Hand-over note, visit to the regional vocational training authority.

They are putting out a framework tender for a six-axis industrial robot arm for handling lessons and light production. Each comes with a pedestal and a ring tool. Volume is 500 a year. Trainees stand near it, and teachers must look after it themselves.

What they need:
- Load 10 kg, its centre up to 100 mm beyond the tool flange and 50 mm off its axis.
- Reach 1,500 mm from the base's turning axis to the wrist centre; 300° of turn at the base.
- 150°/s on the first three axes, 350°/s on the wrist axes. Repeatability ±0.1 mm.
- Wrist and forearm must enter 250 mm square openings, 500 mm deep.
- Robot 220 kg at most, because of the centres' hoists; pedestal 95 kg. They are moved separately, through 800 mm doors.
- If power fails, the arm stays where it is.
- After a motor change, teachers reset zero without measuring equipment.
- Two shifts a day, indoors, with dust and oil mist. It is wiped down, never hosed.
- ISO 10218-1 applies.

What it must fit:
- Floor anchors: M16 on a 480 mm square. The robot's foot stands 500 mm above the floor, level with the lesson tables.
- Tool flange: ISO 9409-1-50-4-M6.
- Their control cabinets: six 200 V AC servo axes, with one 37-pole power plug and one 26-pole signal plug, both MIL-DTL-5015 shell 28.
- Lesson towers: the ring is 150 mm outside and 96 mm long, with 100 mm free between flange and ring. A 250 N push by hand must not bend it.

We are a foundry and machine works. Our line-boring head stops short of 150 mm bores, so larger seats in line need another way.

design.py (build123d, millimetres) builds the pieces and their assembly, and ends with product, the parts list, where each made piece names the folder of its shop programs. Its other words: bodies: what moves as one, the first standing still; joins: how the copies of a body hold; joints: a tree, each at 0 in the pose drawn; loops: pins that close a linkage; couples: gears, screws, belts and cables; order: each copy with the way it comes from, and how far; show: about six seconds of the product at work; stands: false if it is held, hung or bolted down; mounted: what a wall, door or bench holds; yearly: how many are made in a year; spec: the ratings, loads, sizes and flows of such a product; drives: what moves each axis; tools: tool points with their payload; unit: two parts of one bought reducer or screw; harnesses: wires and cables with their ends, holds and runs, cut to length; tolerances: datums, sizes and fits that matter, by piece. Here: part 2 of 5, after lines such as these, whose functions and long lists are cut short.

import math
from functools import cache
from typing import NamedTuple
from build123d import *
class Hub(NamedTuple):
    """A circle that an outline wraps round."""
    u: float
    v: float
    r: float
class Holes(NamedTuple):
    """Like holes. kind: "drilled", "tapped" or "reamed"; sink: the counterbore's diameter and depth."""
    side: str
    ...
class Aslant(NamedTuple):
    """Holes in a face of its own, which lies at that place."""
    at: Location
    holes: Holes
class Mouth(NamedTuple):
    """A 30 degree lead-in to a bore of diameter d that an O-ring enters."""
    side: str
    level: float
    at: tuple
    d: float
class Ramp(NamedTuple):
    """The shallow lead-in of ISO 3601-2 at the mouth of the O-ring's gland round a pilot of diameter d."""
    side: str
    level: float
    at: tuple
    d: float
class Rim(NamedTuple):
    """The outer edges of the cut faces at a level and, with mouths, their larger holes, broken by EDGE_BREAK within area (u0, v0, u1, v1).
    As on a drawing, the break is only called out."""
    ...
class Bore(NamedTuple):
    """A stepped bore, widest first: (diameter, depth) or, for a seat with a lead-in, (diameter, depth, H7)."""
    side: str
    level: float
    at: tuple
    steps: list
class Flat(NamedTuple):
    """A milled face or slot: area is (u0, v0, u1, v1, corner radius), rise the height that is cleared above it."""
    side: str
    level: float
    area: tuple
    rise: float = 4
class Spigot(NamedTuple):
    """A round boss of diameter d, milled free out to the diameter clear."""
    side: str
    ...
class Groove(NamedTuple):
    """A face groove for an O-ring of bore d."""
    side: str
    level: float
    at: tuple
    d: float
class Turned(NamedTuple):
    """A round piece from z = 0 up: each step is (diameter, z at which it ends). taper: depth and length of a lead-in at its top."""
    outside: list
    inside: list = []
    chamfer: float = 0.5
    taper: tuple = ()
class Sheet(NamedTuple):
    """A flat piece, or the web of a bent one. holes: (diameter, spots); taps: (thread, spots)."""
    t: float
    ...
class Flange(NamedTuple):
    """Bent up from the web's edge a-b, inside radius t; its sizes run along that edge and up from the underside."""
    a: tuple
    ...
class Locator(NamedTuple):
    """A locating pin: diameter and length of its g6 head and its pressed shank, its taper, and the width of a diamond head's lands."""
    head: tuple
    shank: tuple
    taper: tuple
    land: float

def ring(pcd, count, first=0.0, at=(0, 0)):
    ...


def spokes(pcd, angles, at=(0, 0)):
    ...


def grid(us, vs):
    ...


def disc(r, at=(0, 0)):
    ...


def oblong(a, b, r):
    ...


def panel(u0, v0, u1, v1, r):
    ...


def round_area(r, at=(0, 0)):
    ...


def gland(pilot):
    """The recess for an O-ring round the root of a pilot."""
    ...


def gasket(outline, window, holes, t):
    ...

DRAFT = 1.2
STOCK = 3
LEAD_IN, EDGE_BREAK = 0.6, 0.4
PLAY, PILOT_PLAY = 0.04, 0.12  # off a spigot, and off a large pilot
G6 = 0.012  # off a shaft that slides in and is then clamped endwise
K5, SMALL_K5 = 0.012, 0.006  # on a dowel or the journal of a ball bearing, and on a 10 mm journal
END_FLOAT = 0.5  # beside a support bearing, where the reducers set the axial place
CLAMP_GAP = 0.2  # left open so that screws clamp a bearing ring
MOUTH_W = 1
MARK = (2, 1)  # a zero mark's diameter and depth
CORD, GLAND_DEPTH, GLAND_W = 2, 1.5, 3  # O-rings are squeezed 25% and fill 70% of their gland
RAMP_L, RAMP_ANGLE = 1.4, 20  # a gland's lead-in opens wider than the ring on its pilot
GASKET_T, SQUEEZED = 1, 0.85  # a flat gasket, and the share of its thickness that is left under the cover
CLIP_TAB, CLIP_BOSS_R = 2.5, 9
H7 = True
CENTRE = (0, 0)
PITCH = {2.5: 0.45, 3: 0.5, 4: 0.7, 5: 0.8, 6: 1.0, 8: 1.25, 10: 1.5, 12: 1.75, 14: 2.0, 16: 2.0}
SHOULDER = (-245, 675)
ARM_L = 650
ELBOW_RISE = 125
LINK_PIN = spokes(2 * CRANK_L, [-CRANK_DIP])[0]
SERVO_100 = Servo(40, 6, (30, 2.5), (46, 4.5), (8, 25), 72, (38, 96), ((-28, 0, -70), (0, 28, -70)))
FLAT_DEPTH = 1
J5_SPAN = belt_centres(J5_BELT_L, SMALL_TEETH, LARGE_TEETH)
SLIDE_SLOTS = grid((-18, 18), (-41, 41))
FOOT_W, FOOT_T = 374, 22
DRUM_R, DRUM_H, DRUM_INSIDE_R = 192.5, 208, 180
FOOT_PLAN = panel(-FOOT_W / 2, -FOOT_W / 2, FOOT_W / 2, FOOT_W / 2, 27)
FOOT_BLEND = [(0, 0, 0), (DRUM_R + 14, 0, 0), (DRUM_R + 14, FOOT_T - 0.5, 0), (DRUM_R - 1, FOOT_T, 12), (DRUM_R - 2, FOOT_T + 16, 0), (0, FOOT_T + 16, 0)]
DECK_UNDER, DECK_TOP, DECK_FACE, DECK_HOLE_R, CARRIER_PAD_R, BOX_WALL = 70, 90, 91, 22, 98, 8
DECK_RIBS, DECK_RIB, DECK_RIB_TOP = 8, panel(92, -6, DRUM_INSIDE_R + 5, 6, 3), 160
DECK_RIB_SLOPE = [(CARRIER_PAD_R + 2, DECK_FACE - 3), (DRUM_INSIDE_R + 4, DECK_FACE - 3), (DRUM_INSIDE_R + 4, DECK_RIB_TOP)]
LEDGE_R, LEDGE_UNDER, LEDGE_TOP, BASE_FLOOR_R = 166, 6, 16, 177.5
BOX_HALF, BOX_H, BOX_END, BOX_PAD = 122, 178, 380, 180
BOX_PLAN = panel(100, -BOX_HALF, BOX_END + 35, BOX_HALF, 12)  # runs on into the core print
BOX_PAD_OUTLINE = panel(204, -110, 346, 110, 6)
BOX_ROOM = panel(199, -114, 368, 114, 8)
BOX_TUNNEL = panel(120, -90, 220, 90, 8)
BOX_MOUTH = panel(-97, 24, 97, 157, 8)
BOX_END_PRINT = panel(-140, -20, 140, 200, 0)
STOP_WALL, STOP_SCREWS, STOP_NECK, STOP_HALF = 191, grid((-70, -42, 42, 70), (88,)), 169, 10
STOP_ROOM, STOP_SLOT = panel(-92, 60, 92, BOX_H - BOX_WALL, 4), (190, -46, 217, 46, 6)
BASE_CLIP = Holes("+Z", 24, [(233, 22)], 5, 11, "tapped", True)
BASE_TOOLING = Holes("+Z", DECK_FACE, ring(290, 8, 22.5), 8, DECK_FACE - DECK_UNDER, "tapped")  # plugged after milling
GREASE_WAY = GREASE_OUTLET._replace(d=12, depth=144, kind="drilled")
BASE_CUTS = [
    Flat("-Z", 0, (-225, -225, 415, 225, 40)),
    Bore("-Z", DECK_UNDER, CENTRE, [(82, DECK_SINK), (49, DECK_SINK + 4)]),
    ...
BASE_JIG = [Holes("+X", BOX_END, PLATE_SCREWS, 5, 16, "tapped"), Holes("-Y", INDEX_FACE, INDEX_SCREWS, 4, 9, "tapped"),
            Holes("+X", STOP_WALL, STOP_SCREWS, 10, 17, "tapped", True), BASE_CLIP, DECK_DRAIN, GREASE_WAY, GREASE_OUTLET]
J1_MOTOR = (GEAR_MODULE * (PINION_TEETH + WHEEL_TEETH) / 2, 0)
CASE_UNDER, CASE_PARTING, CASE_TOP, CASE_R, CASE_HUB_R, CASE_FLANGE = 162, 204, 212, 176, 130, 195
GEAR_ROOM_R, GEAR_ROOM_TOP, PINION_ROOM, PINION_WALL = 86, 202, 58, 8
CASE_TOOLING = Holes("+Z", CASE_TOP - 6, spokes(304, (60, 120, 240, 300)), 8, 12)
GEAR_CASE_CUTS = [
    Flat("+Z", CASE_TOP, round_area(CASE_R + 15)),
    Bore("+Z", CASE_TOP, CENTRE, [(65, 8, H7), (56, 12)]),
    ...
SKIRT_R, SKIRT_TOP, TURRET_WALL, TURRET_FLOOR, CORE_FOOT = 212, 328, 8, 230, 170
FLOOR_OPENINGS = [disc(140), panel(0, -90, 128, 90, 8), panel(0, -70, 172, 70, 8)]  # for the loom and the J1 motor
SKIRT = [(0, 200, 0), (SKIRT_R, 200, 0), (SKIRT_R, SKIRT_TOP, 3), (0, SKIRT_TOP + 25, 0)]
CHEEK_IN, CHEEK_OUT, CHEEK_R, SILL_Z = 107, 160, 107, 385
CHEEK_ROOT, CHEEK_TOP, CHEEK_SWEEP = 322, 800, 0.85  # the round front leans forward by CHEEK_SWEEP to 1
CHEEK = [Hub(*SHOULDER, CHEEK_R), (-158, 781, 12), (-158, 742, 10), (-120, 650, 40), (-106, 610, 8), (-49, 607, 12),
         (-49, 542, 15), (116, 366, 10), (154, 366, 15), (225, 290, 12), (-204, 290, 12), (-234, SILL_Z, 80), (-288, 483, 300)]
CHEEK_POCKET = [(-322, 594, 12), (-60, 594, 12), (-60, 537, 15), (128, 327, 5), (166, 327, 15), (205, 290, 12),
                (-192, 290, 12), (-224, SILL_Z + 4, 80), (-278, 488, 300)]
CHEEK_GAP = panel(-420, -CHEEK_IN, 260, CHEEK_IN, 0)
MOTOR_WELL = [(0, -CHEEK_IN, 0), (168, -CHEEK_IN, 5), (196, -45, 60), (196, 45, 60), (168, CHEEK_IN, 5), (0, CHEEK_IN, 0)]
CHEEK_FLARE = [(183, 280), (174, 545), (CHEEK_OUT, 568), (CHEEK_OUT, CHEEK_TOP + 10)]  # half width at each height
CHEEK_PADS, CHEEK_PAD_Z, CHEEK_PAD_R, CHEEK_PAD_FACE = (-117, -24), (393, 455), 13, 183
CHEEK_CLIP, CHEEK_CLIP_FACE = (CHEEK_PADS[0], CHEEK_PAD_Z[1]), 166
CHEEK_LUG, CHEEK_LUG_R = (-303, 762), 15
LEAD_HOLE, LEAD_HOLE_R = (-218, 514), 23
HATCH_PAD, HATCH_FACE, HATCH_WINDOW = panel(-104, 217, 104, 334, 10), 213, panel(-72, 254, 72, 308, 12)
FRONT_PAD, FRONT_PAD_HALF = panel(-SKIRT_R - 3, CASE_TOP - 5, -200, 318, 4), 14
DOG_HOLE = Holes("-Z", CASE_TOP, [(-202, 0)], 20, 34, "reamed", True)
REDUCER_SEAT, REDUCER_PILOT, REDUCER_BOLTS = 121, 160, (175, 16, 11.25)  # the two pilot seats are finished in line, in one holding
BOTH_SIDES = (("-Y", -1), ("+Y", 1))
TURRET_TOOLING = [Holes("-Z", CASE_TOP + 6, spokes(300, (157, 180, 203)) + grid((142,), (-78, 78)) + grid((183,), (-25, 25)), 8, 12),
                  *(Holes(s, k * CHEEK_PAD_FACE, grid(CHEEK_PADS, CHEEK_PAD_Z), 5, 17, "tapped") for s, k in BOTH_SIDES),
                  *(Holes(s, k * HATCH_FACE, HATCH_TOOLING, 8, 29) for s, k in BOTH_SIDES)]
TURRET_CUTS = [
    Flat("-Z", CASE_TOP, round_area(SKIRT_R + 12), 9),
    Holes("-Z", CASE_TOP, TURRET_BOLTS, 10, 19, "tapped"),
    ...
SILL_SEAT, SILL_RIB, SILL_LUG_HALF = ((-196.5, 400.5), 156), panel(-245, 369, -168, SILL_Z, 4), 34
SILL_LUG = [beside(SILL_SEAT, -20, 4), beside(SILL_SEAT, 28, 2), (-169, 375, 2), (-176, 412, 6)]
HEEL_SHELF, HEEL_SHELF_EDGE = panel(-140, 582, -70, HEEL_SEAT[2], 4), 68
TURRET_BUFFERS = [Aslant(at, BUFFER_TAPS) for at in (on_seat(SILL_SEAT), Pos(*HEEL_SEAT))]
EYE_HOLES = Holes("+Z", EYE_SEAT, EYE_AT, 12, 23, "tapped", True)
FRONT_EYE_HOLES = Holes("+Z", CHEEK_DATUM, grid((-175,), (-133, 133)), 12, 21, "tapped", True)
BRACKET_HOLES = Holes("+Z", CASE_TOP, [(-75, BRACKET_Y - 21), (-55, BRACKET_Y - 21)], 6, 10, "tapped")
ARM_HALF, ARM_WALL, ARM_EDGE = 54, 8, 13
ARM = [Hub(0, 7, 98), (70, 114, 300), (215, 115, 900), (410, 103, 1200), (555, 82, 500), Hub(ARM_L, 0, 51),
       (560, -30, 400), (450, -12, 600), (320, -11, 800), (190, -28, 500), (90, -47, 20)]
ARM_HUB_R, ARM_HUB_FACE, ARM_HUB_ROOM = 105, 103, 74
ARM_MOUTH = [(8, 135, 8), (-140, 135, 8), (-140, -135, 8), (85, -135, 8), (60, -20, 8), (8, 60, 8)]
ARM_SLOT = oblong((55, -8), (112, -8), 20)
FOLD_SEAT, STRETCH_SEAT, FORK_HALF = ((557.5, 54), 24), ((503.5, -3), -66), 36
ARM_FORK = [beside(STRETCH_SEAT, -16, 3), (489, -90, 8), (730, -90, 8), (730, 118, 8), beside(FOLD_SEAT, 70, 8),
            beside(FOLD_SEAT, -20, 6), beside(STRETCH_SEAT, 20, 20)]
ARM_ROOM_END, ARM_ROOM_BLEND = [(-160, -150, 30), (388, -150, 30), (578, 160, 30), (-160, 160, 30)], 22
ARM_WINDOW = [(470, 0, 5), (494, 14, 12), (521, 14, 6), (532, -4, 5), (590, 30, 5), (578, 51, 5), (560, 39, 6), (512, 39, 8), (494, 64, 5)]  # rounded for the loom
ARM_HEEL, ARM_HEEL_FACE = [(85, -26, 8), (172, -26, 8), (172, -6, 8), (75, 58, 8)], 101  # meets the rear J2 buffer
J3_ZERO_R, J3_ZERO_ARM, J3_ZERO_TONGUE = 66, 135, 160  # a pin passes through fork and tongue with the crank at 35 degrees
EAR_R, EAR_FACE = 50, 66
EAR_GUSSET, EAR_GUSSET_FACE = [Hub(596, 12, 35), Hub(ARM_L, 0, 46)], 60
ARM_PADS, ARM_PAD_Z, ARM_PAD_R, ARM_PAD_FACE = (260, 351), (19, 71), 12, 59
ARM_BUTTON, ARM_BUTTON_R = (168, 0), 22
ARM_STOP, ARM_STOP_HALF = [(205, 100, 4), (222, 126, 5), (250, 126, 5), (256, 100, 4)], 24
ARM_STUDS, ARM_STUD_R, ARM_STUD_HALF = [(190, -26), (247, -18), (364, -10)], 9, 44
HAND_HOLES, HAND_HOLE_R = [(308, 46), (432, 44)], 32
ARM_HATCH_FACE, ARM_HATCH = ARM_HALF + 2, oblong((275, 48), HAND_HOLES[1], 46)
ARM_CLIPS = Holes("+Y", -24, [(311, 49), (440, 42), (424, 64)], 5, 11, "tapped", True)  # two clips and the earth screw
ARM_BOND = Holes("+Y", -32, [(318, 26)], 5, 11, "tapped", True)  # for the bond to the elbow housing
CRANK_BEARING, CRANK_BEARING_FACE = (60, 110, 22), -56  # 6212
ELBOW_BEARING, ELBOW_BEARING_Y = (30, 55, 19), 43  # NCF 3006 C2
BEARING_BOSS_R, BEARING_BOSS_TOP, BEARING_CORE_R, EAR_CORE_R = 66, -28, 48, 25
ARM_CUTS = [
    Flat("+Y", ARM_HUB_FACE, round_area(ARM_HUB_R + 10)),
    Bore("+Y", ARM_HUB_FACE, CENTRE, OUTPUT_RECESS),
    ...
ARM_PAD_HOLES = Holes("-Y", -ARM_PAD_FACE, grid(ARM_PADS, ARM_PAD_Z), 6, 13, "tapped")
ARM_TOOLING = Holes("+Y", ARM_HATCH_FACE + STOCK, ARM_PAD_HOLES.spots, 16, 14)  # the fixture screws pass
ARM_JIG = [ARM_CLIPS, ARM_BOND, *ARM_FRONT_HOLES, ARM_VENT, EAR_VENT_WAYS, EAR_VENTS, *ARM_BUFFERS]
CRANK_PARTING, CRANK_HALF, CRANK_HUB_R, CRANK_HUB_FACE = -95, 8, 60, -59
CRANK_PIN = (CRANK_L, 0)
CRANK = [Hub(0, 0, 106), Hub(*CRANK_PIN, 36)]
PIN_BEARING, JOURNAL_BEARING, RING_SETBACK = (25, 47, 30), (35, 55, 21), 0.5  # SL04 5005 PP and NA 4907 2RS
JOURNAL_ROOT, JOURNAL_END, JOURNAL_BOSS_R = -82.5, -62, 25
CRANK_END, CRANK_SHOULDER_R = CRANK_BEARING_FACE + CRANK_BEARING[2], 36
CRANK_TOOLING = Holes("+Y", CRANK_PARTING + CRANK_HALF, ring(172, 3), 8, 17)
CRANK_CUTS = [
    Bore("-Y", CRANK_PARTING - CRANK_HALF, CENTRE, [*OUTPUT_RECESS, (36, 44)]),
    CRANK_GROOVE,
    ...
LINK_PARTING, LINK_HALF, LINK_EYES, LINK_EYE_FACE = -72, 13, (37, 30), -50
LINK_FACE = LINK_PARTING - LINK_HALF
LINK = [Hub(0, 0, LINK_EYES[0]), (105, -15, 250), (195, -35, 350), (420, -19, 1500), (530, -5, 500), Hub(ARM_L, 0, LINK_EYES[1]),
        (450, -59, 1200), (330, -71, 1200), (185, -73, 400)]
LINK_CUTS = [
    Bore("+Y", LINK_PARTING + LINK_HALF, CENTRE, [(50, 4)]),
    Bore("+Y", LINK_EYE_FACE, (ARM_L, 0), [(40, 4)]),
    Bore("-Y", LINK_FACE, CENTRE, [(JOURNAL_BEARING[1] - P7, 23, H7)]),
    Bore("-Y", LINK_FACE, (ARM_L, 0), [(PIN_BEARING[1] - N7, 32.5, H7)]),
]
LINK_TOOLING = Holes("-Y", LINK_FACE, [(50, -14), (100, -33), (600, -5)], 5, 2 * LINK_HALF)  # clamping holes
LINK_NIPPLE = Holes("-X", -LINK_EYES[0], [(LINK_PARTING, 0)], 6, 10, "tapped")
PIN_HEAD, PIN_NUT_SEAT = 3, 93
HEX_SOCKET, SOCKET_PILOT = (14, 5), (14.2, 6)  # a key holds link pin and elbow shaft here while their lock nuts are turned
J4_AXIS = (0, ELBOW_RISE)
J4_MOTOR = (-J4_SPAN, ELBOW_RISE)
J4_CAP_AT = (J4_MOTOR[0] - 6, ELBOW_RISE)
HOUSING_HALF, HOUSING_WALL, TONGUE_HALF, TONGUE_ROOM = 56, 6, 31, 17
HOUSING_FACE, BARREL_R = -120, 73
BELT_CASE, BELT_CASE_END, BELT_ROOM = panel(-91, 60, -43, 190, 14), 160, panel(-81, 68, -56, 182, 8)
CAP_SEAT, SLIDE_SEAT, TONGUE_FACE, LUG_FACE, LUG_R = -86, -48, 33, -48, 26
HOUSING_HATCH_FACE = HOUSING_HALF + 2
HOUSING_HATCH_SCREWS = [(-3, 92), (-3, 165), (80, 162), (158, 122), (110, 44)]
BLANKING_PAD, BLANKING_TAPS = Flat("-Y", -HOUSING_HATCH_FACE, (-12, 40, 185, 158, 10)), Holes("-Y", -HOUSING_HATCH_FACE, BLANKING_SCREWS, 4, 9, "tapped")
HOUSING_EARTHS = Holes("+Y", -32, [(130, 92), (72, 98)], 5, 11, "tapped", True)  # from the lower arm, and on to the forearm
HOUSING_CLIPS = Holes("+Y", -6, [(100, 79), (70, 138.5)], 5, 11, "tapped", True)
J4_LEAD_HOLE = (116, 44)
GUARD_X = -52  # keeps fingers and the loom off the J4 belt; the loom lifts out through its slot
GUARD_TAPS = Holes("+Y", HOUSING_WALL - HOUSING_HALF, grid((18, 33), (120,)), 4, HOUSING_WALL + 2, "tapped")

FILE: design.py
BELT_GUARD = Sheet(2, [(-46, 87, 0), (44, 87, 6), (44, 163, 6), (5, 163, 0.5), (5, 140, 0), (15, 140, 9), (15, 110, 14), (-15, 110, 14),
                       (-15, 140, 9), (-5, 140, 0), (-5, 163, 0.5), (-46, 163, 0)], flanges=[
    Flange((-46, 163), (-46, 87), [(0, 4, 0), (76, 4, 0), (76, 14, 4), (54, 44, 10), (54, 92, 5), (34, 92, 5), (34, 44, 10), (0, 14, 4)],
           holes=[(4.8, [(163 - z, x - GUARD_X) for x, z in GUARD_TAPS.spots])])])
CARRIER_SCREWS, J4_CASE_SCREWS, J4_OUTPUT_SCREWS = (131, 12, 15), ring(102, 8), ring(64, 8)
PULLEY_CAP = Turned([(56 - 0.1, 3), (76, 6)])  # bedded on flange sealant, as are the J4 motor and its slide
PULLEY_CAP_HOLES = Holes("+Z", 6, ring(66, 4, 45), 3.4, 3)
HOUSING_CUTS = [
    *(Flat(s, k * TONGUE_FACE, round_area(38)) for s, k in BOTH_SIDES),
    Bore("-Y", -TONGUE_FACE, CENTRE, [(30, 2 * TONGUE_FACE + STOCK + 1, H7)]),
    Flat("-Y", LUG_FACE, round_area(34, LINK_PIN)),
    Bore("-Y", LUG_FACE, LINK_PIN, [(PIN_BEARING[0], 57, H7)]),
    Bore("+Y", LINK_FACE + PIN_NUT_SEAT + 7, LINK_PIN, [(41, 7)]),
    Holes("+Y", TONGUE_HALF, spokes(2 * J3_ZERO_R, [J3_ZERO_TONGUE]), 6, 9, "reamed", True),
    Holes("-Y", -HOUSING_HALF, [J4_LEAD_HOLE], 24, 8),
    Flat("+Y", HOUSING_HATCH_FACE, (-35, 15, 200, 215, 32)),
    Holes("+Y", HOUSING_HATCH_FACE, HOUSING_HATCH_SCREWS, 4, 9, "tapped"),
    Flat("-X", HOUSING_FACE, round_area(BARREL_R + 8, J4_AXIS), 6),
    Bore("-X", HOUSING_FACE, J4_AXIS, [(118, 20, H7)]),
    Holes("-X", HOUSING_FACE, ring(*CARRIER_SCREWS, J4_AXIS), 5, 14, "tapped", True),
    Bore("-X", CAP_SEAT - 4, J4_CAP_AT, [(77, 4), (56, 13)]),
    Holes("-X", CAP_SEAT, ring(66, 4, 45, J4_CAP_AT), 3, 8, "tapped"),
    Flat("-Y", -66, (SLIDE_SEAT, 45, SLIDE_SEAT + 20, 205, 10), BELT_CASE_END - 66),
]
HOUSING_RIMS, BLANKING_RIM = [Rim("+Y", HOUSING_HATCH_FACE), Rim("-Y", LUG_FACE), Rim("-X", HOUSING_FACE)], Rim("-Y", BLANKING_PAD.level)
SLIDE_TAPS = Holes("+X", SLIDE_SEAT, [(J4_MOTOR[0] + u, ELBOW_RISE + v) for u, v in SLIDE_SLOTS], 5, 12, "tapped")
HOUSING_JIG = [SLIDE_TAPS, HOUSING_CLIPS, HOUSING_EARTHS, GUARD_TAPS, BLANKING_TAPS]
# The shaft slides in, and its nut clamps inner rings, spacers and the solid boss of the tongue against its head
ELBOW_SHAFT = Turned([(36, 4), (30 - G6, 124.5), (22.6, 127.5), (25, 135.5)], [SOCKET_PILOT, (0, 135.5)], 0.8)
ELBOW_THREAD, ELBOW_NUT = (25, 1.5, 127.5, 135.5), (25, 38, 7)  # KM5
ELBOW_PULLER = Holes("-Z", SOCKET_PILOT[1], [CENTRE], 10, 16, "tapped", True)
ELBOW_SPACER = Turned([(40, ELBOW_BEARING_Y - TONGUE_FACE)], [(30.1, ELBOW_BEARING_Y - TONGUE_FACE)])

# ---------------------------------------------------------------- J4 drive (forward from the housing's face)
WAVE_REDUCTION = 50
# A crossed-roller bearing of its own carries the forearm: 2060 N m static, against 290 at the rated and 870 at the peak torque of J3.
ROLL_BEARING, ROLL_BEARING_Z = (80, 120, 16), 4  # RB 8016
CARRIER_PILOT, CARRIER_L = 14, 28
J4_CARRIER = Turned([(118 - PILOT_PLAY, CARRIER_PILOT), (2 * BARREL_R - 2, CARRIER_L)], [(92, 17), (110, 18), (ROLL_BEARING[1], CARRIER_L)], 0.6)
J4_CARRIER_CUTS = [Holes("+Z", CARRIER_L, ring(*CARRIER_SCREWS), 5.5, CARRIER_L - CARRIER_PILOT), Holes("-Z", 0, J4_CASE_SCREWS, 4, 12, "tapped", True)]
RETAINER_T = 10 - CLAMP_GAP
J4_RETAINER = Turned([(2 * BARREL_R - 2, RETAINER_T)], [(ROLL_BEARING[1], RETAINER_T - 4), (110, RETAINER_T)], 0.6)
J4_RETAINER_HOLES = Holes("+Z", RETAINER_T, ring(*CARRIER_SCREWS), 5.5, RETAINER_T, sink=(9, 5))
J4_RETAINER_MARK = Holes("+X", BARREL_R - 1, [(0, 7)], *MARK, blind=True)
J4_CASE = Turned([(85, 12), (110, 22), (92, 30)], [(38.1, 23), (88.1, 30)])
J4_CASE_HOLES = Holes("-Z", 12, J4_CASE_SCREWS, 4.5, 10)
J4_OUTPUT = Turned([(88, 12), (50 - PLAY, 14.5)], [(38.1, 14.5)])
J4_OUTPUT_TAPS = Holes("+Z", 12, J4_OUTPUT_SCREWS, 5, 12, "tapped")
J4_INPUT = Turned([(38, 62)], [(29, 62)])
# The hub is bolted flat on the reducer's output. The output ring is bolted flat on the hub by screws of its own,
# and nips the bearing's inner ring against the hub's shoulder through a shim that is picked to suit
ROLL_SHIM = (80.2, 92, 0.5)
ROLL_HUB_L = ROLL_BEARING_Z + ROLL_BEARING[2] + ROLL_SHIM[2]
ROLL_HUB = Turned([(90, ROLL_BEARING_Z), (ROLL_BEARING[0] - G6, ROLL_HUB_L)], [(50, ROLL_HUB_L)])
ROLL_HUB_HOLES = Holes("+Z", ROLL_HUB_L, J4_OUTPUT_SCREWS, 5.5, ROLL_HUB_L, sink=(9.5, 5.5))
ROLL_HUB_TAPS = Holes("+Z", ROLL_HUB_L, ring(66, 8, 22.5), 6, 13, "tapped", True)
ROLL_HUB_CUTS = [ROLL_HUB_HOLES, ROLL_HUB_TAPS]
RING_FACE = 19.5
OUTPUT_RING = Turned([(50 - PLAY, 3), (92, RING_FACE - 12), (136, RING_FACE), (50 - PLAY, RING_FACE + 4)], [(26, RING_FACE), (22, RING_FACE + 4)])
OUTPUT_RING_HOLES = Holes("+Z", RING_FACE, ROLL_HUB_TAPS.spots, 6.6, RING_FACE, sink=(11, 6.5))
ROOT_SCREWS, ROOT_DOWEL = spokes(118, [quarter + a for quarter in range(0, 360, 90) for a in (30, 60)]), [(59, 0)]
ROOT_LOCATOR = Locator((6, 5), (6, 7), (0.4, 1.5), 1.5)  # the pilot centres the forearm; a diamond pin, relieved along the radius, only clocks it
OUTPUT_RING_CUTS = [OUTPUT_RING_HOLES, Holes("+Z", RING_FACE, ROOT_SCREWS, 6, 12, "tapped"), Holes("+Z", RING_FACE, ROOT_DOWEL, *ROOT_LOCATOR.shank, "reamed", True)]
OUTPUT_RING_MARK = Holes("+X", 68, [(0, RING_FACE - 9)], *MARK, blind=True)
GUARD_L = 112
GUARD_TUBE = Turned([(26 - 2 * PLAY, 10), (25.6, GUARD_L)], [(18, GUARD_L)], 0.4)

# ---------------------------------------------------------------- forearm (from the wrist centre)
FORK_R, FORK_L, FORK_OUT, FORK_IN, FORK_WEB, FORK_DEPTH, TRAY_R = 68, 303, 88, 54, 64, 174, 54
TRAY = oblong(CENTRE, (FORK_L, 0), TRAY_R + 1)
FORK_GAP = panel(-100, -100, FORK_DEPTH, 100, 10)
ROOT_FACE, ROOT_T, ROOT_R, RIB_HALF = 643, 14, 68, 18
NECK = [(325, 76, 60), (365, 67, 56), (405, 58, 53), (450, 51, 50), (500, 49, 49), (565, 49, 49), (635, 50, 50)]  # x, half width, half height
NECK_ROOM = [(330, 54, 50), (382, 55, 47), (460, 41, 40)]
NECK_BORE_R, RIB_START = 42, 490
RIB_CONE = [(0, RIB_START + 1), (47, RIB_START + 1), (ROOT_R, 622), (ROOT_R, 660), (0, 660)]
COVER_SCREWS = grid((0, FORK_L / 3, 2 * FORK_L / 3, FORK_L), (-60, 60)) + [(-60, 0), (FORK_L + 60, 0)]
J5_MOTOR = (J5_SPAN, 0)
MOTOR_ROOM = [(FORK_DEPTH + 7, -62, 8), Hub(FORK_L, 0, 62), (FORK_DEPTH + 7, 62, 8)]
MOTOR_WINDOW, LEAD_WINDOW = panel(226, -34, 312, 34, 6), panel(190, -46, 350, 46, 40)
TENSION_X = J5_SPAN - 62
TENSION_SCREWS = grid((TENSION_X,), (-12, 12))
FOREARM_CLIPS = [Holes("+Y", -6, [(333, 8)], 5, 11, "tapped", True), Holes("+Y", FORK_WEB, [(166, -12), (166, 32)], 5, 11, "tapped")]  # the last takes the earth screw
WRIST_BEARING, WRIST_BEARING_Y = (65, 85, 10), 58  # 6813
J5_CASE_SCREWS = ring(82, 8, 22.5)
J5_ZERO = [(0, -47)]  # a pin passes through fork and wrist body at a bend of 90 degrees
ROOT_HOLES = Holes("+X", ROOT_FACE, ROOT_SCREWS, 6.6, ROOT_T + 1)
FOREARM_CUTS = [
    *(cut for s, k in BOTH_SIDES for cut in (
        Flat(s, k * FORK_OUT, (-85, -85, FORK_L + 85, 85, 85)),
        Holes(s, k * FORK_OUT, COVER_SCREWS, 4, 10, "tapped", True),
        *(Flat(s, k * y, (ROOT_FACE - ROOT_T - 12, min(z * up, 80 * up), ROOT_FACE - ROOT_T, max(z * up, 80 * up), 6), 70 - y)
          for y, z in ((45, 19), (23, 41)) for up in (-1, 1)))),
    Flat("-Y", -FORK_WEB, round_area(49)),
    Bore("-Y", -FORK_WEB, CENTRE, [(72, 11, H7)]),
    Holes("-Y", -FORK_WEB, J5_CASE_SCREWS, 5, 11, "tapped"),
    Flat("-Y", -FORK_WEB, (188, -52, 314, 52, 6)),
    Holes("-Y", -FORK_WEB, [(J5_SPAN + u, v) for u, v in SLIDE_SLOTS] + TENSION_SCREWS, 5, 11, "tapped"),
    Bore("+Y", WRIST_BEARING_Y + 10, CENTRE, [(85, 10, H7), (80, 15)]),
    Holes("+Y", WRIST_BEARING_Y + 10, J5_ZERO, 4, 15, "reamed"),
    Flat("+Y", FORK_WEB, (150, -26, 200, 42, 6)),
    FOREARM_CLIPS[1],
    Flat("+X", ROOT_FACE, round_area(ROOT_R + 10), 6),
    Bore("+X", ROOT_FACE, CENTRE, [(50, 18, H7)]),
    ROOT_HOLES,
    Holes("+X", ROOT_FACE, ROOT_DOWEL, 6, 9, "reamed", True),
]
FOREARM_RIMS = [Rim("+X", ROOT_FACE), *(Rim(s, k * FORK_OUT) for s, k in BOTH_SIDES)]
COVER_H, COVER_WALL, COVER_RIM, COVER_CROWN_R = 16, 4, 6, 49
COVER_HOLES = Holes("+Z", COVER_H, COVER_SCREWS, 4.5, COVER_H, sink=(8, COVER_H - 4))
SIDE_COVER_CUTS = [Flat("-Z", 0, (-85, -85, FORK_L + 85, 85, 85)), COVER_HOLES]
SIDE_COVER_RIM = Rim("-Z", 0)
SIDE_GASKET = gasket(*(panel(-r, -r, FORK_L + r, r, r) for r in (FORK_R, TRAY_R + 1)), (COVER_HOLES.d, COVER_SCREWS), GASKET_T)
TENSION_BLOCK, TENSION_H = (-6, -19, 6, 19), 9
TENSION_NUT = (4, 7, 2)  # ISO 4035
TENSION_HOLES = Holes("+Z", TENSION_H, grid((0,), (-12, 12)), 5.5, TENSION_H)
TENSION_TAP = Holes("-X", -6, [(0, TENSION_H / 2)], 4, 12, "tapped")

# ---------------------------------------------------------------- J5 drive (outward from the wrist body's seat)
J5_SEAT, J5_PILOT = 38, (20, 4)
J5_OUTPUT = Turned([(J5_PILOT[0] - G6, J5_PILOT[1]), (50, 28)], [(4, 22), (17.1, 28)])
J5_OUTPUT_TAPS = Holes("-Z", J5_PILOT[1], ring(30, 6), 5, 11, "tapped", True)
J5_CASE = Turned([(72, 12), (93, 20), (72, 29)], [(50.1, 10.5), (17.1, 29)])
J5_CASE_HOLES = Holes("+Z", 20, J5_CASE_SCREWS, 5.5, 8)
J5_INPUT = Turned([(17, 25), (14, 35.8)], chamfer=0.2)
J5_INPUT_TAP = Holes("+Z", J5_INPUT.outside[-1][1], [CENTRE], 6, 12, "tapped", True)
PULLEY_WASHER = (6.4, 18, 1.6)  # ISO 7093
RING_SEAT = 47
# The ring's rim is a drum on which the leads of J6 wind; they pass a gate in it and are then at rest in the wrist.
RING_WEB, RING_L = 29, 55
HOLLOW_RING = Turned([(42 - PLAY, 5), (65 + K5, 26 + END_FLOAT), (70, RING_L)], [(32, RING_WEB), (66, RING_L)], 0.6)
HOLLOW_RING_CLIP = Holes("+Z", RING_WEB, spokes(53, [180]), 5, 11, "tapped", True)
HOLLOW_RING_HOLES = Holes("+Z", RING_WEB, ring(53, 4, 45), 4.5, 24, sink=(8, 4))
HOLLOW_RING_CUTS = [Flat("+Z", RING_WEB, (-48, -48, -11, 8, 6), RING_L - RING_WEB), HOLLOW_RING_HOLES, HOLLOW_RING_CLIP]

# ---------------------------------------------------------------- wrist and J6 drive (from the wrist centre)
WRIST_PLAN, WRIST_ROOM = panel(-52, -50, 52, 50, 17), panel(-43, -28, 43, 36, 12)
WRIST_BOTTOM, WRIST_PARTING, WRIST_TOP, WRIST_CAP_TOP = -70, -56, 48, 158
CAP_PLAN, CAP_WALL, CAP_SCREWS = panel(-49.8, -47.8, 49.8, 47.8, 16), 4, grid((-37, 37), (-35, 35))
CAP_COLUMNS, CAP_COLUMN_R = grid((-40.5, 40.5), (-38.5, 38.5)), 12.5
WRIST_CORES = 27, 12.5  # radii below and above
NOSE_SCREWS, J6_MOTOR_SCREWS = ring(85, 6), ring(46, 2, 45)
WRIST_HOLES = Holes("+Y", -30, J5_OUTPUT_TAPS.spots, 5.5, 9)
TIE_BRACKET_Y, TIE_Z = 23, 62  # holds the loom on the wrist's side of J5
TIE_TAPS = Holes("+Z", WRIST_TOP, grid((-31,), (9, -2)), 4, 11, "tapped")
TIE_BRACKET = Sheet(2, [(-39, WRIST_TOP + 4, 0), (-23, WRIST_TOP + 4, 0), (-23, TIE_Z - 4, 2), (8, TIE_Z - 4, 2), (8, TIE_Z + 4, 2), (-39, TIE_Z + 4, 3)],
                    flanges=[Flange((-39, WRIST_TOP + 4), (-23, WRIST_TOP + 4), panel(0, 4, 16, 32, 0),
                                    holes=[(4.5, [(8, TIE_BRACKET_Y - y) for _, y in TIE_TAPS.spots])])])
WRIST_CUTS = [
    Flat("-Z", WRIST_BOTTOM, (-70, -70, 70, 70, 32)),
    Bore("-Z", WRIST_BOTTOM, CENTRE, [(74, 8, H7)]),
    Holes("-Z", WRIST_BOTTOM, NOSE_SCREWS, 4, 11, "tapped", True),
    Flat("+Z", WRIST_TOP, (-70, -70, 70, 70, 32)),
    Bore("+Z", WRIST_TOP, CENTRE, [(30, 12, H7)]),
    Flat("+Z", WRIST_TOP - 12, (-20, 21, 20, 36, 6), 12),
    Holes("+Z", WRIST_TOP, J6_MOTOR_SCREWS, 4, 11, "tapped"),
    Holes("+Z", WRIST_TOP, CAP_SCREWS, 4, 11, "tapped", True),
    TIE_TAPS,
    Bore("-Y", -50, CENTRE, [(56, 2), (52, 50 - J5_SEAT)]),
    Holes("-Y", -J5_SEAT, J5_OUTPUT_TAPS.spots, 5.5, 12),
    Bore("+Y", 50, CENTRE, [(67, 50 - RING_SEAT), (42, 17, H7), (41, 50 - WRIST_HOLES.level)]),
    Holes("+Y", WRIST_HOLES.level, [CENTRE], J5_PILOT[0], 9, "reamed"),
    Holes("+Y", 50, J5_ZERO, 4, 8, "reamed", True),
    Holes("+Y", RING_SEAT, HOLLOW_RING_HOLES.spots, 4, 13, "tapped"),
    Flat("-X", -51.5, (-34, -66, 34, -59, 3), 3),
]
CAP_H = WRIST_CAP_TOP - WRIST_TOP
CAP_HOLES = Holes("+Z", CAP_H, CAP_SCREWS, 4.5, CAP_H, sink=(8, CAP_H - 26))
CAP_WINDOW = [(k * u, k * v, 4) for k in (1, -1) for u, v in ((28, -42), (28, -27), (44, -27), (44, 27), (28, 27), (28, 42))]
CAP_GASKET = gasket(CAP_PLAN, CAP_WINDOW, (CAP_HOLES.d, CAP_SCREWS), GASKET_T)
WRIST_CAP_CUTS = [Flat("-Z", 0, (-70, -70, 70, 70, 32)), Holes("-Z", 0, CAP_SCREWS, 4.5, 28, blind=True),
                  Holes("+Z", CAP_H, CAP_SCREWS, 0, 0, sink=CAP_HOLES.sink)]
J6_CASE_SCREWS, J6_OUTPUT_SCREWS = ring(63, 6, 30), ring(22, 6)
# The J6 shaft runs in two bearings of its own, with a lip seal between them, and a jaw coupling joins it to the motor
J6_SEAL, CAM_BEARING, SPINDLE_BEARING = (14, 24, 7), (10, 26, 8), (10, 22, 6)  # 6000 and 6900
COUPLING_D, COUPLING_HUB, COUPLING_JAWS = 20, 10, 10
CLAMP_HOLE, CLAMP_TAP = Holes("+X", 10, [(6.7, 5)], 2.9, 10, sink=(4.8, 8)), Holes("+X", -0.5, [(6.7, 5)], 2.5, 8, "tapped")
ADAPTER_NECK, ADAPTER_L = 22, 30
J6_ADAPTER = Turned([(36, 16), (74 - PLAY, ADAPTER_NECK), (102, ADAPTER_L)], [(26, 10), (18, 12), (J6_SEAL[1], 20), (CAM_BEARING[1], 28), (40, ADAPTER_L)])
J6_ADAPTER_CUTS = [Holes("+Z", ADAPTER_L, NOSE_SCREWS, 4.5, 8), Holes("+Z", ADAPTER_L, J6_CASE_SCREWS, 4, 14, "tapped")]
SPINDLE_TUBE = Turned([(26 - PLAY, 96)], [(18, 52), (SPINDLE_BEARING[1], 96)], 0.4)
# Pilots centre the flange on the reducer and the tool on the flange; diamond pins, relieved along the radius, only clock them
FLANGE_DOWEL, FLANGE_PILOT = [(0, 17.5)], 12
FLANGE_LOCATOR, TOOL_LOCATOR = Locator((4, 5), (4, 5), (0.4, 1.5), 1), ROOT_LOCATOR
J6_CASE = Turned([(40, 2), (72, 12), (54, 22)], [(20.1, 12), (44.1, 22)])
J6_CASE_HOLES = Holes("+Z", 12, J6_CASE_SCREWS, 4.5, 10)
J6_OUTPUT = Turned([(44, 12.5), (FLANGE_PILOT - G6, 15.5)], [(20.1, 2.5), (8, 15.5)])
J6_OUTPUT_TAPS = Holes("+Z", 12.5, J6_OUTPUT_SCREWS, 4, 10, "tapped")
J6_OUTPUT_DOWEL = Holes("+Z", 12.5, FLANGE_DOWEL, FLANGE_LOCATOR.head[0], 6)
J6_INPUT, J6_INPUT_SOCKET = Turned([(14, 1), (20, 14)], [(4.5, 14)], 0.3), 11.5
J6_SHAFT = Turned([(SERVO_100.shaft[0], 11), (SPINDLE_BEARING[0] + SMALL_K5, 17), (J6_SEAL[0], 81), (CAM_BEARING[0], 100)], chamfer=0.5)
J6_SHAFT_TOP, J6_SHAFT_FLAT = 13, Flat("+X", 5 - FLAT_DEPTH, (-12, 88.5, 12, 106, 5), 2)
J6_SHAFT_END = Holes("+Z", 100, [CENTRE], 4, 9, "tapped", True)
NOSE = Turned([(95, 33)], [(72 + 2 * GLAND_W, GLAND_DEPTH), (72, 33)], 0.6)
NOSE_MARK = Holes("+Z", 33, [(0, -39)], *MARK, blind=True)
NOSE_HOLES = Holes("+Z", 33, NOSE_SCREWS, 4.5, 33, sink=(7.5, 5))
NOSE_PORTS = [Aslant(Rot(0, 0, a), Holes("+X", 47.5, [(0, 18)], 6, 12.5, "tapped")) for a in (-30, -150)]  # grease in and out
FLANGE_SEAL = (60, 72, 8)
TOOL_BOLTS, TOOL_DOWEL = ring(50, 4, 45), [(25, 0)]  # ISO 9409-1-50-4-M6
FLANGE_T, FLANGE_WEB = 17, 10.5
# The flange is blind and is bedded on flange sealant, so it closes the grease room of J6
TOOL_FLANGE = Turned([(60, FLANGE_WEB - 0.5), (63, FLANGE_T)], [(FLANGE_PILOT, 4), (0, FLANGE_WEB), (31.5, FLANGE_T)])
TOOL_FLANGE_HOLES = Holes("+Z", FLANGE_WEB, J6_OUTPUT_SCREWS, 4.5, FLANGE_WEB, sink=(7.5, 4.2))
TOOL_FLANGE_CUTS = [TOOL_FLANGE_HOLES, Holes("+Z", FLANGE_T, TOOL_BOLTS, 6, 10, "tapped", True), Holes("+Z", FLANGE_T, TOOL_DOWEL, *TOOL_LOCATOR.shank, "reamed", True)]
TOOL_FLANGE_JIG = [Holes("-Z", 0, FLANGE_DOWEL, *FLANGE_LOCATOR.shank, "reamed", True), Holes("-Y", -31.5, [(0, 13.5)], *MARK, blind=True)]

# ---------------------------------------------------------------- ring tool
TOOL_DISC = Turned([(31.5 - PLAY, 3), (62, 8)], [(10, 8)])
TOOL_DISC_HOLES = Holes("+Z", 8, TOOL_BOLTS, 6.6, 5)
TOOL_DISC_CUTS = [TOOL_DISC_HOLES, Holes("+Z", 8, TOOL_DOWEL, *TOOL_LOCATOR.head, "reamed")]
STEM_L = 106
TOOL_STEM = Turned([(9.9, 7), (14, 7 + STEM_L), (9.9, 15 + STEM_L)])
TOOL_BAR = Sheet(10, panel(-63, -10, 14, 10, 3), holes=[(10.2, [CENTRE])])
RING_D, RING_L, RING_START = 150, 96, -74
TOOL_RING = Turned([(RING_D, RING_L)], [(142, RING_L)])


# ---------------------------------------------------------------- features

def way(side):
    return Vector(*((side[1] == axis) * int(side[0] + "1") for axis in "XYZ"))


def point(side, level, spot):
    place = list(spot)
    place.insert("XYZ".index(side[1]), level)
    return Vector(*place)


def on(side, level, spot=CENTRE, turn=0):
    """A place whose z points out of that side."""
    return Plane(point(side, level, spot), (0, 1, 0) if side[1] == "X" else (1, 0, 0), way(side)).location * Rot(0, 0, turn)


def corners(outline, inset=0.0):
    """Start, middle and end of the arc at each corner and hub, anticlockwise."""
    if sum(a[0] * b[1] - a[1] * b[0] for a, b in zip(outline, outline[1:] + outline[:1])) < 0:
        outline = outline[::-1]
    normals, arcs = [], []
    for a, b in zip(outline, outline[1:] + outline[:1]):
        run = Vector(b[0] - a[0], b[1] - a[1])
        step = a[2] * isinstance(a, Hub) - b[2] * isinstance(b, Hub)
        normals.append(run.normalized().rotate(Axis.Z, -math.degrees(math.acos(step / run.length))))
    for node, before, after in zip(outline, normals[-1:] + normals, normals):
        centre, r = Vector(node[0], node[1]), node[2]
        turn = math.degrees(math.atan2(before.cross(after).Z, before.dot(after)))
        if isinstance(node, Hub):
            turn %= 360
        else:
            r = math.copysign(r, turn)
            centre -= (before + after) * (r / (1 + before.dot(after)))
        arcs.append([centre + n * (r - inset) for n in (before, before.rotate(Axis.Z, turn / 2), after)])
    return arcs


def profile(outline, inset=0.0):
    """The sketch of an outline."""
    with BuildSketch() as sketch:
        if len(outline) == 1:
            with Locations(outline[0][:2]):
                Circle(outline[0].r - inset)
        else:
            arcs = corners(outline, inset)
            with BuildLine():
                for arc, following in zip(arcs, arcs[1:] + arcs[:1]):
                    if (arc[0] - arc[2]).length > 1e-6:
                        ThreePointArc(*arc)
                    if (arc[2] - following[0]).length > 1e-6:
                        Line(arc[2], following[0])
            make_face()
    face = sketch.face()
    return face if face.normal_at().Z > 0 else -face


def boss(side, level, outline, height, edge=0.0, inset=0.0, draft=DRAFT):
    """An outline raised from a level toward a side, with draft and a rounded rim."""
    if side in ("-X", "+Y", "-Z"):
        outline = [Hub(n.u, -n.v, n.r) if isinstance(n, Hub) else (n[0], -n[1], n[2]) for n in outline]
    with BuildPart() as raised:
        extrude(profile(outline, inset), height, taper=draft)
        if edge:
            fillet(raised.faces().sort_by(Axis.Z)[-1].edges(), edge)
    return on(side, level) * raised.part


def slab(outline, half, edge=0.0, inset=0.0, middle=0.0, draft=DRAFT):
    """A side outline with draft both ways from the parting plane y = middle."""
    with BuildPart() as both:
        for side, _ in BOTH_SIDES:
            add(boss(side, middle, outline, half, edge, inset, draft))
    return both.part


def blended(body, radius, *others):
    """Bodies joined with a fillet where they meet."""
    with BuildPart() as joined:
        add(body)
        for other in others:
            add(other)
            fillet(joined.edges(Select.NEW), radius)
    return joined.part


def spun(points):
    """The solid that a closed (radius, z) polygon sweeps round z."""
    with BuildPart() as solid:
        with BuildSketch(Plane.XZ):
            with BuildLine():
                Polyline([p for p, q in zip(points, points[1:] + points[:1]) if p != q], close=True)
            make_face()
        revolve(axis=Axis.Z)
    return solid.part


def flank(steps, size, inner=False):
    """(radius, z) along the outside or the bore of a round piece, with a chamfer on each free corner."""
    sign, points, start = -1 if inner else 1, [], 0
    for k, (d, end) in enumerate(steps):
        for z, j, along in ((start, k - 1, 1), (end, k + 1, -1)):
            drop = sign * (d - steps[j][0]) / 2 if 0 <= j < len(steps) else math.inf
            groove = 0 < j < len(steps) - 1 and sign * steps[j][0] < min(sign * steps[j - 1][0], sign * steps[j + 1][0])
            across = size if drop > 1.5 * size else drop
            points += [(d / 2 - sign * across, z), (d / 2, z + along * size)][::along] if d and drop > 0 and not groove else [(d / 2, z)]
        start = end
    return list(dict.fromkeys((round(r, 6), round(z, 6)) for r, z in points))


def outer_flank(sizes):
    points, (d, top) = flank(sizes.outside, sizes.chamfer), sizes.outside[-1]
    return points[:-2] + [(d / 2, top - sizes.taper[1]), (d / 2 - sizes.taper[0], top)] if sizes.taper else points


def turned(sizes):
    inside = flank(sizes.inside or [(0, sizes.outside[-1][1])], sizes.chamfer, inner=True)
    if sizes.inside and not sizes.inside[-1][0]:
        inside = inside[:-1] + [(0, sizes.outside[-1][1])]
    return spun(outer_flank(sizes) + inside[::-1])

def tap_drill(d):
    return round(d - PITCH[d] + 0.001, 1)


def removed(cut):
    """The solids that a machined feature takes away."""
    if isinstance(cut, Aslant):
        return [cut.at * solid for solid in removed(cut.holes)]
    if isinstance(cut, Mouth):
        r = cut.d / 2 + MOUTH_W
        return [on(cut.side, cut.level, cut.at) * spun([(0, 0), (r, 0), (r - 2, -2 * math.sqrt(3)), (0, -2 * math.sqrt(3))])]
    if isinstance(cut, Ramp):
        r, flare = gland(cut.d)[0] / 2, RAMP_L * math.tan(math.radians(RAMP_ANGLE))
        return [on(cut.side, cut.level, cut.at) * spun([(0, 0), (r + flare, 0), (r - flare, -2 * RAMP_L), (0, -2 * RAMP_L)])]
    if isinstance(cut, Flat):
        u0, v0, u1, v1, r = cut.area
        outline = disc(r, (u0 + r, v0 + r)) if max(u1 - u0, v1 - v0) < 2 * r + 1e-6 else panel(*cut.area)
        return [boss(cut.side, cut.level, outline, cut.rise, draft=0)]
    if isinstance(cut, Spigot):
        r, top = cut.d / 2, cut.rise
        return [on(cut.side, cut.level, cut.at) * spun([(r, 0), (cut.clear / 2, 0), (cut.clear / 2, top), (r - LEAD_IN, top), (r, top - LEAD_IN)])]
    if isinstance(cut, Groove):
        return [on(cut.side, cut.level, cut.at) * rod(cut.d + CORD + GLAND_W, -GLAND_DEPTH, 0, cut.d + CORD - GLAND_W)]
    if isinstance(cut, Bore):
        steps, spots = cut.steps, [cut.at]
    else:
        steps, spots = [step for step in (cut.sink, (cut.d, cut.depth)) if step[0]], cut.spots
        if cut.blind and cut.kind == "tapped":
            steps.append((tap_drill(cut.d), cut.depth + 2 * PITCH[cut.d]))
        if cut.blind and cut.kind == "reamed":
            steps[-1] = (cut.d, cut.depth + 1)
    wall, top = [(0, 0)], 0
    for d, depth, *seat in steps:
        wall += [(d / 2 + LEAD_IN, top), (d / 2, top - LEAD_IN)] if seat else [(d / 2, top)]
        wall.append((d / 2, top := -depth))
    hole = spun(wall + [(0, top)])
    return [on(cut.side, cut.level, spot) * hole for spot in spots]


def machine(*cuts):
    """Takes faces, bores and holes off the part that is being built."""
    if cuts:
        add([solid for cut in cuts for solid in removed(cut)], mode=Mode.SUBTRACT)


def round_piece(sizes, *cuts):
    with BuildPart() as piece:
        add(turned(sizes))
        machine(*cuts)
    return piece.part


def casting(skin, room, *cuts):
    with BuildPart() as piece:
        add(skin)
        if room:
            add(room, mode=Mode.SUBTRACT)
        machine(*cuts)
    return piece.part


def blank(sheet, tapped=True):
    """The sketch of a web or flange with its holes and windows."""
    with BuildSketch() as sketch:
        add(profile(sheet.outline))
        for window in sheet.windows:
            add(profile(window), mode=Mode.SUBTRACT)
        for d, spots in sheet.holes + sheet.taps * tapped:
            with Locations(*spots):
                Circle(d / 2, mode=Mode.SUBTRACT)
    return sketch.sketch


def flange_plane(flange, t):
    """The inner face of a flange: x along its bend, y up, z outward."""
    along = (Vector(flange.b) - Vector(flange.a)).normalized()
    out = along.cross(Vector(0, 0, 1))
    return Plane(Vector(flange.a) + out * t, along, out)


def sheet_piece(sheet, *cuts):
    t = sheet.t
    with BuildPart() as piece:
        extrude(blank(sheet), t, dir=(0, 0, 1))
        for flange in sheet.flanges:
            plane, a = flange_plane(flange, t), Vector(flange.a)
            with BuildSketch(plane.offset(-t)):
                Rectangle((Vector(flange.b) - a).length, t, align=Align.MIN)
            revolve(axis=Axis(a + Vector(0, 0, 2 * t), -plane.x_dir), revolution_arc=90)
            extrude(plane * blank(flange), t, dir=plane.z_dir)
        machine(*cuts)
    return piece.part


def block(area, height, *cuts):
    with BuildPart() as piece:
        extrude(profile(panel(*area, 0)), height)
        machine(*cuts)
    return piece.part


# ---------------------------------------------------------------- castings: skin with stock, cored room, finished piece

def deck_rib():
    with BuildPart() as rib:
        add(boss("+Z", DECK_FACE - 2, DECK_RIB, DECK_RIB_TOP - DECK_FACE + 2))
        add(Rot(0, 0, 180) * spun(DECK_RIB_SLOPE), mode=Mode.INTERSECT)
    return rib.part


@cache
def base_skin():
    with BuildPart() as skin:
        revolve(Plane.XZ * profile(FOOT_BLEND), Axis.Z)
        add(boss("+Z", -STOCK, FOOT_PLAN, DRUM_H, inset=3.5), mode=Mode.INTERSECT)
        add(boss("+Z", -STOCK, FOOT_PLAN, FOOT_T + STOCK, 3))
        add(blended(Rot(0, 0, 180) * boss("+Z", -STOCK, disc(DRUM_R), DRUM_H + 2 * STOCK), 4,
                    boss("+Z", -STOCK, BOX_PLAN, BOX_H + STOCK, 5)))
        add(boss("+Z", BOX_H - 1, BOX_PAD_OUTLINE, BOX_PAD - BOX_H + 1 + STOCK))
        add(boss("-Z", CASE_TOP, disc(DRUM_INSIDE_R), CASE_TOP - DECK_FACE, 6), mode=Mode.SUBTRACT)
        add(boss("+Z", DECK_TOP - 4, disc(CARRIER_PAD_R), 8 + STOCK))
        fillet(skin.edges(Select.NEW), 2.5)
        with PolarLocations(0, DECK_RIBS):
            add(deck_rib())
    return skin.part


@cache
def base_room():
    with BuildPart() as room:
        add(boss("+Z", -40, disc(LEDGE_R - 2), LEDGE_TOP + 41))
        add(boss("+Z", LEDGE_TOP, disc(DRUM_INSIDE_R), DECK_UNDER - LEDGE_TOP, 6))
        add(boss("+Z", DECK_UNDER - 1, disc(DECK_HOLE_R), 56))
        add(boss("+Z", LEDGE_TOP, BOX_TUNNEL, DECK_UNDER - LEDGE_TOP - 2, 4))
        add(boss("+Z", BOX_WALL, BOX_ROOM, BOX_H - 2 * BOX_WALL, 4))
        add(boss("+X", BOX_END - 20, BOX_MOUTH, 21, draft=0))
        add(boss("+X", BOX_END, BOX_END_PRINT, 60, draft=0))
        add(boss("+X", STOP_WALL, STOP_ROOM, 20, draft=0))
        add(boss("+Z", BOX_WALL - 1, disc(10, BASE_CLIP.spots[0]), BASE_CLIP.level - BOX_WALL + 1, 2), mode=Mode.SUBTRACT)
    return room.part


def make_base():
    drill_point = spun([(0, 0), (GREASE_WAY.d / 2, 0), (0, -0.3 * GREASE_WAY.d)])
    with BuildPart() as base:
        add(casting(base_skin(), base_room(), BASE_TOOLING, *BASE_CUTS, *BASE_JIG))
        add(on(GREASE_WAY.side, GREASE_WAY.level - GREASE_WAY.depth, *GREASE_WAY.spots) * drill_point, mode=Mode.SUBTRACT)
    return base.part


@cache
def gear_case_skin():
    with BuildPart() as skin:
        add(boss("+Z", CASE_PARTING, disc(CASE_R), CASE_TOP - CASE_PARTING + STOCK))
        add(boss("-Z", CASE_PARTING, disc(CASE_R), CASE_PARTING - CASE_FLANGE, 2))
        add(boss("-Z", CASE_PARTING, disc(CASE_HUB_R), CASE_PARTING - CASE_UNDER + STOCK))
        add(boss("-Z", CASE_PARTING, disc(PINION_ROOM / 2 + PINION_WALL, J1_MOTOR), CASE_PARTING - CASE_UNDER + STOCK))
        add(boss("+Z", CASE_UNDER - STOCK, disc(GEAR_ROOM_R), GEAR_ROOM_TOP - CASE_UNDER + STOCK, 3), mode=Mode.SUBTRACT)
        for spot in CASE_TOOLING.spots:
            add(boss("-Z", CASE_TOP + STOCK, disc(11, spot), CASE_TOP + STOCK - CASE_TOOLING.level, 2, draft=5), mode=Mode.SUBTRACT)
    return skin.part


def make_gear_case():
    return casting(gear_case_skin(), None, CASE_TOOLING, *GEAR_CASE_CUTS, BRACKET_HOLES)


def cheek_envelope(wall):
    """The turret above its skirt: round in plan, leaning forward, with flat flanks that step in at the shoulder."""
    r = SKIRT_R - 2 - 1.7 * wall
    flanks = [(y - wall, z, 20 if 0 < k < 3 else 0) for k, (y, z) in enumerate(CHEEK_FLARE)]
    with BuildPart() as envelope:
        loft([Plane.XY.offset(z) * profile(oblong((-CHEEK_SWEEP * max(z - CHEEK_ROOT, 0) - 1, 0), CENTRE, r))
              for z in (CHEEK_ROOT - wall / 2, CHEEK_TOP)], ruled=True)
        extrude(Plane.YZ * profile(flanks + [(-y, z, c) for y, z, c in flanks[::-1]]), 700, both=True, mode=Mode.INTERSECT)
        if not wall:
            fillet(envelope.edges().filter_by(Plane.XY, reverse=True).filter_by(lambda edge: abs(edge.center().Y) > CHEEK_IN) - envelope.edges().filter_by(Axis.X), 19)
    return envelope.part


@cache
def turret_skin():
    with BuildPart() as cheeks:
        add(slab(CHEEK, 190))
        add(cheek_envelope(0), mode=Mode.INTERSECT)
        fillet(cheeks.edges(Select.NEW).filter_by(lambda edge: edge.bounding_box().max.Z > CHEEK_ROOT + 1), 7)
    with BuildPart() as skin:
        revolve(Plane.XZ * profile(SKIRT), Axis.Z)
        add(cheeks.part)
        fillet(skin.edges(Select.NEW), 6)
        add(slab(panel(-400, CASE_TOP - 2 * STOCK, 240, CHEEK_TOP, 10), 220), mode=Mode.INTERSECT)
        add(slab(HATCH_PAD, HATCH_FACE, 3))
        add(slab(FRONT_PAD, FRONT_PAD_HALF, 2))
        for x in CHEEK_PADS:
            for side, k in BOTH_SIDES:
                add(boss(side, k * 170, oblong(*grid((x,), CHEEK_PAD_Z), CHEEK_PAD_R), CHEEK_PAD_FACE - 170, 3))
        add(boss("+Y", 0, disc(CHEEK_LUG_R + 3, CHEEK_LUG), 140, 3))
        add(boss("+Y", 0, HEEL_SHELF, 150, 3, inset=-4))
    return skin.part


@cache
def turret_room():
    inner_r = SKIRT_R - TURRET_WALL
    with BuildPart() as room:
        add(slab(CHEEK_POCKET, 190))
        add(cheek_envelope(TURRET_WALL), mode=Mode.INTERSECT)
        add(boss("+Y", -200, disc(CHEEK_R + 2, SHOULDER), 400, draft=0), mode=Mode.SUBTRACT)
        add(boss("+Z", TURRET_FLOOR, disc(inner_r), SKIRT_TOP - TURRET_WALL - TURRET_FLOOR, draft=0))
        add(boss("+Z", CASE_TOP, disc(22, DOG_HOLE.spots[0]), 46, 3), mode=Mode.SUBTRACT)
        for opening in FLOOR_OPENINGS:
            add(boss("+Z", CORE_FOOT, opening, 70, draft=0))
        for spot in TURRET_TOOLING[0].spots:
            add(boss("+Z", CORE_FOOT, oblong((0, spot[1]), spot, 10), TURRET_TOOLING[0].level - CORE_FOOT, draft=0))
        add(boss("+Z", SILL_Z, CHEEK_GAP, 460, draft=0))
        add(boss("+Z", 300, MOTOR_WELL, 100, draft=0))
        for side, k in BOTH_SIDES:
            add(boss(side, k * 100, disc(80 - STOCK, SHOULDER), 30))
            add(boss(side, k * (REDUCER_SEAT + STOCK), disc(99 - STOCK, SHOULDER), 70))
            add(boss(side, k * 150, disc(LEAD_HOLE_R + 0.5, LEAD_HOLE), 55))
            add(boss(side, k * 170, HATCH_WINDOW, 75))
            add(boss(side, -k * 174, disc(10, CHEEK_CLIP), 174 - CHEEK_CLIP_FACE, 1), mode=Mode.SUBTRACT)
        add(slab(SILL_RIB, 190, draft=0), mode=Mode.SUBTRACT)
        add(slab(SILL_LUG, SILL_LUG_HALF, draft=0), mode=Mode.SUBTRACT)
        add(boss("-Y", 170, HEEL_SHELF, 170 - HEEL_SHELF_EDGE, 2, draft=0), mode=Mode.SUBTRACT)
    return room.part


def make_turret():
    return casting(turret_skin(), turret_room(), *TURRET_TOOLING, *TURRET_CUTS, EYE_HOLES, FRONT_EYE_HOLES, *TURRET_BUFFERS)


@cache
def lower_arm_skin():
    with BuildPart() as skin:
        add(blended(blended(slab(ARM, ARM_HALF, ARM_EDGE), 8, slab(disc(EAR_R + 0.5, (ARM_L, 0)), EAR_FACE + STOCK)), 2.5, slab(ARM_STOP, ARM_STOP_HALF, 3),
                    *(boss("-Y", -50, oblong(*grid((x,), ARM_PAD_Z), ARM_PAD_R), ARM_PAD_FACE - 50, 2) for x in ARM_PADS)))
        for side, k in BOTH_SIDES:
            add(boss(side, k * 50, EAR_GUSSET, EAR_GUSSET_FACE - 50, 8, draft=50))
        add(boss("+Y", 0, disc(ARM_HUB_R + 2), ARM_HUB_FACE + STOCK))
        add(boss("-Y", 0, disc(BEARING_BOSS_R + 1), STOCK - CRANK_BEARING_FACE))
        add(boss("-Y", -40, disc(ARM_BUTTON_R, ARM_BUTTON), 18, 2))
        add(boss("+Y", -59, disc(ARM_BUTTON_R - 6, ARM_BUTTON), 4, draft=20), mode=Mode.SUBTRACT)
        for spot in ARM_STUDS:
            add(slab(disc(ARM_STUD_R, spot), ARM_STUD_HALF, 3))
        add(boss("+Y", 40, ARM_HATCH, ARM_HATCH_FACE + STOCK - 40, inset=-1))
        add(boss("+Y", 0, ARM_HEEL, ARM_HEEL_FACE, 2))
    return skin.part


@cache
def lower_arm_room():
    with BuildPart() as room:
        add(slab(ARM, ARM_HALF - ARM_WALL, ARM_EDGE - ARM_WALL, ARM_WALL))
        add(slab(ARM_ROOM_END, ARM_HALF - ARM_WALL + 1, ARM_ROOM_BLEND), mode=Mode.INTERSECT)
        add(slab(ARM_FORK, FORK_HALF, 2.5, draft=0))
        add(slab(ARM_WINDOW, 22, 4))
        add(slab(ARM_MOUTH, 40, 3))
        add(boss("+Y", 0, disc(ARM_HUB_R - 12), ARM_HUB_ROOM, 8))
        add(boss("+Y", -50, disc(BEARING_BOSS_R), 50 + BEARING_BOSS_TOP, 3), mode=Mode.SUBTRACT)
        for holes in (ARM_CLIPS, ARM_BOND):
            for spot in holes.spots:
                add(boss("+Y", -50, disc(CLIP_BOSS_R, spot), 50 + holes.level, 2), mode=Mode.SUBTRACT)
        add(boss("+Z", 90, ARM_SLOT, 35, draft=0))
        add(boss("-Y", -20, disc(BEARING_CORE_R), 65))
        add(slab(disc(EAR_CORE_R, (ARM_L, 0)), 95))
        for spot in HAND_HOLES:
            add(boss("+Y", 30, disc(HAND_HOLE_R, spot), 55))
    return room.part


def make_lower_arm():
    return casting(lower_arm_skin(), lower_arm_room(), *ARM_CUTS, ARM_PAD_HOLES, ARM_TOOLING, *ARM_JIG)


@cache
def crank_skin():
    with BuildPart() as skin:
        add(blended(slab(CRANK, CRANK_HALF, 2, middle=CRANK_PARTING), 4, boss("+Y", CRANK_PARTING, disc(CRANK_HUB_R), CRANK_HUB_FACE - CRANK_PARTING, 3)))
        add(boss("+Y", CRANK_PARTING, disc(JOURNAL_BOSS_R, CRANK_PIN), JOURNAL_END + STOCK - CRANK_PARTING))
        fillet(skin.edges(Select.NEW), 2)
        add(boss("+Y", CRANK_HUB_FACE, disc(CRANK_SHOULDER_R), CRANK_END - CRANK_HUB_FACE + STOCK))
    return skin.part


def make_crank():
    return casting(crank_skin(), None, CRANK_TOOLING, *CRANK_CUTS)


@cache
def link_skin():
    with BuildPart() as skin:
        add(slab(LINK, LINK_HALF, 3, middle=LINK_PARTING))
        add(boss("+Y", LINK_PARTING, disc(LINK_EYES[1] - 1, (ARM_L, 0)), LINK_EYE_FACE - LINK_PARTING, 2))
    return skin.part


def make_link():
    return casting(link_skin(), None, LINK_TOOLING, *LINK_CUTS, LINK_NIPPLE)
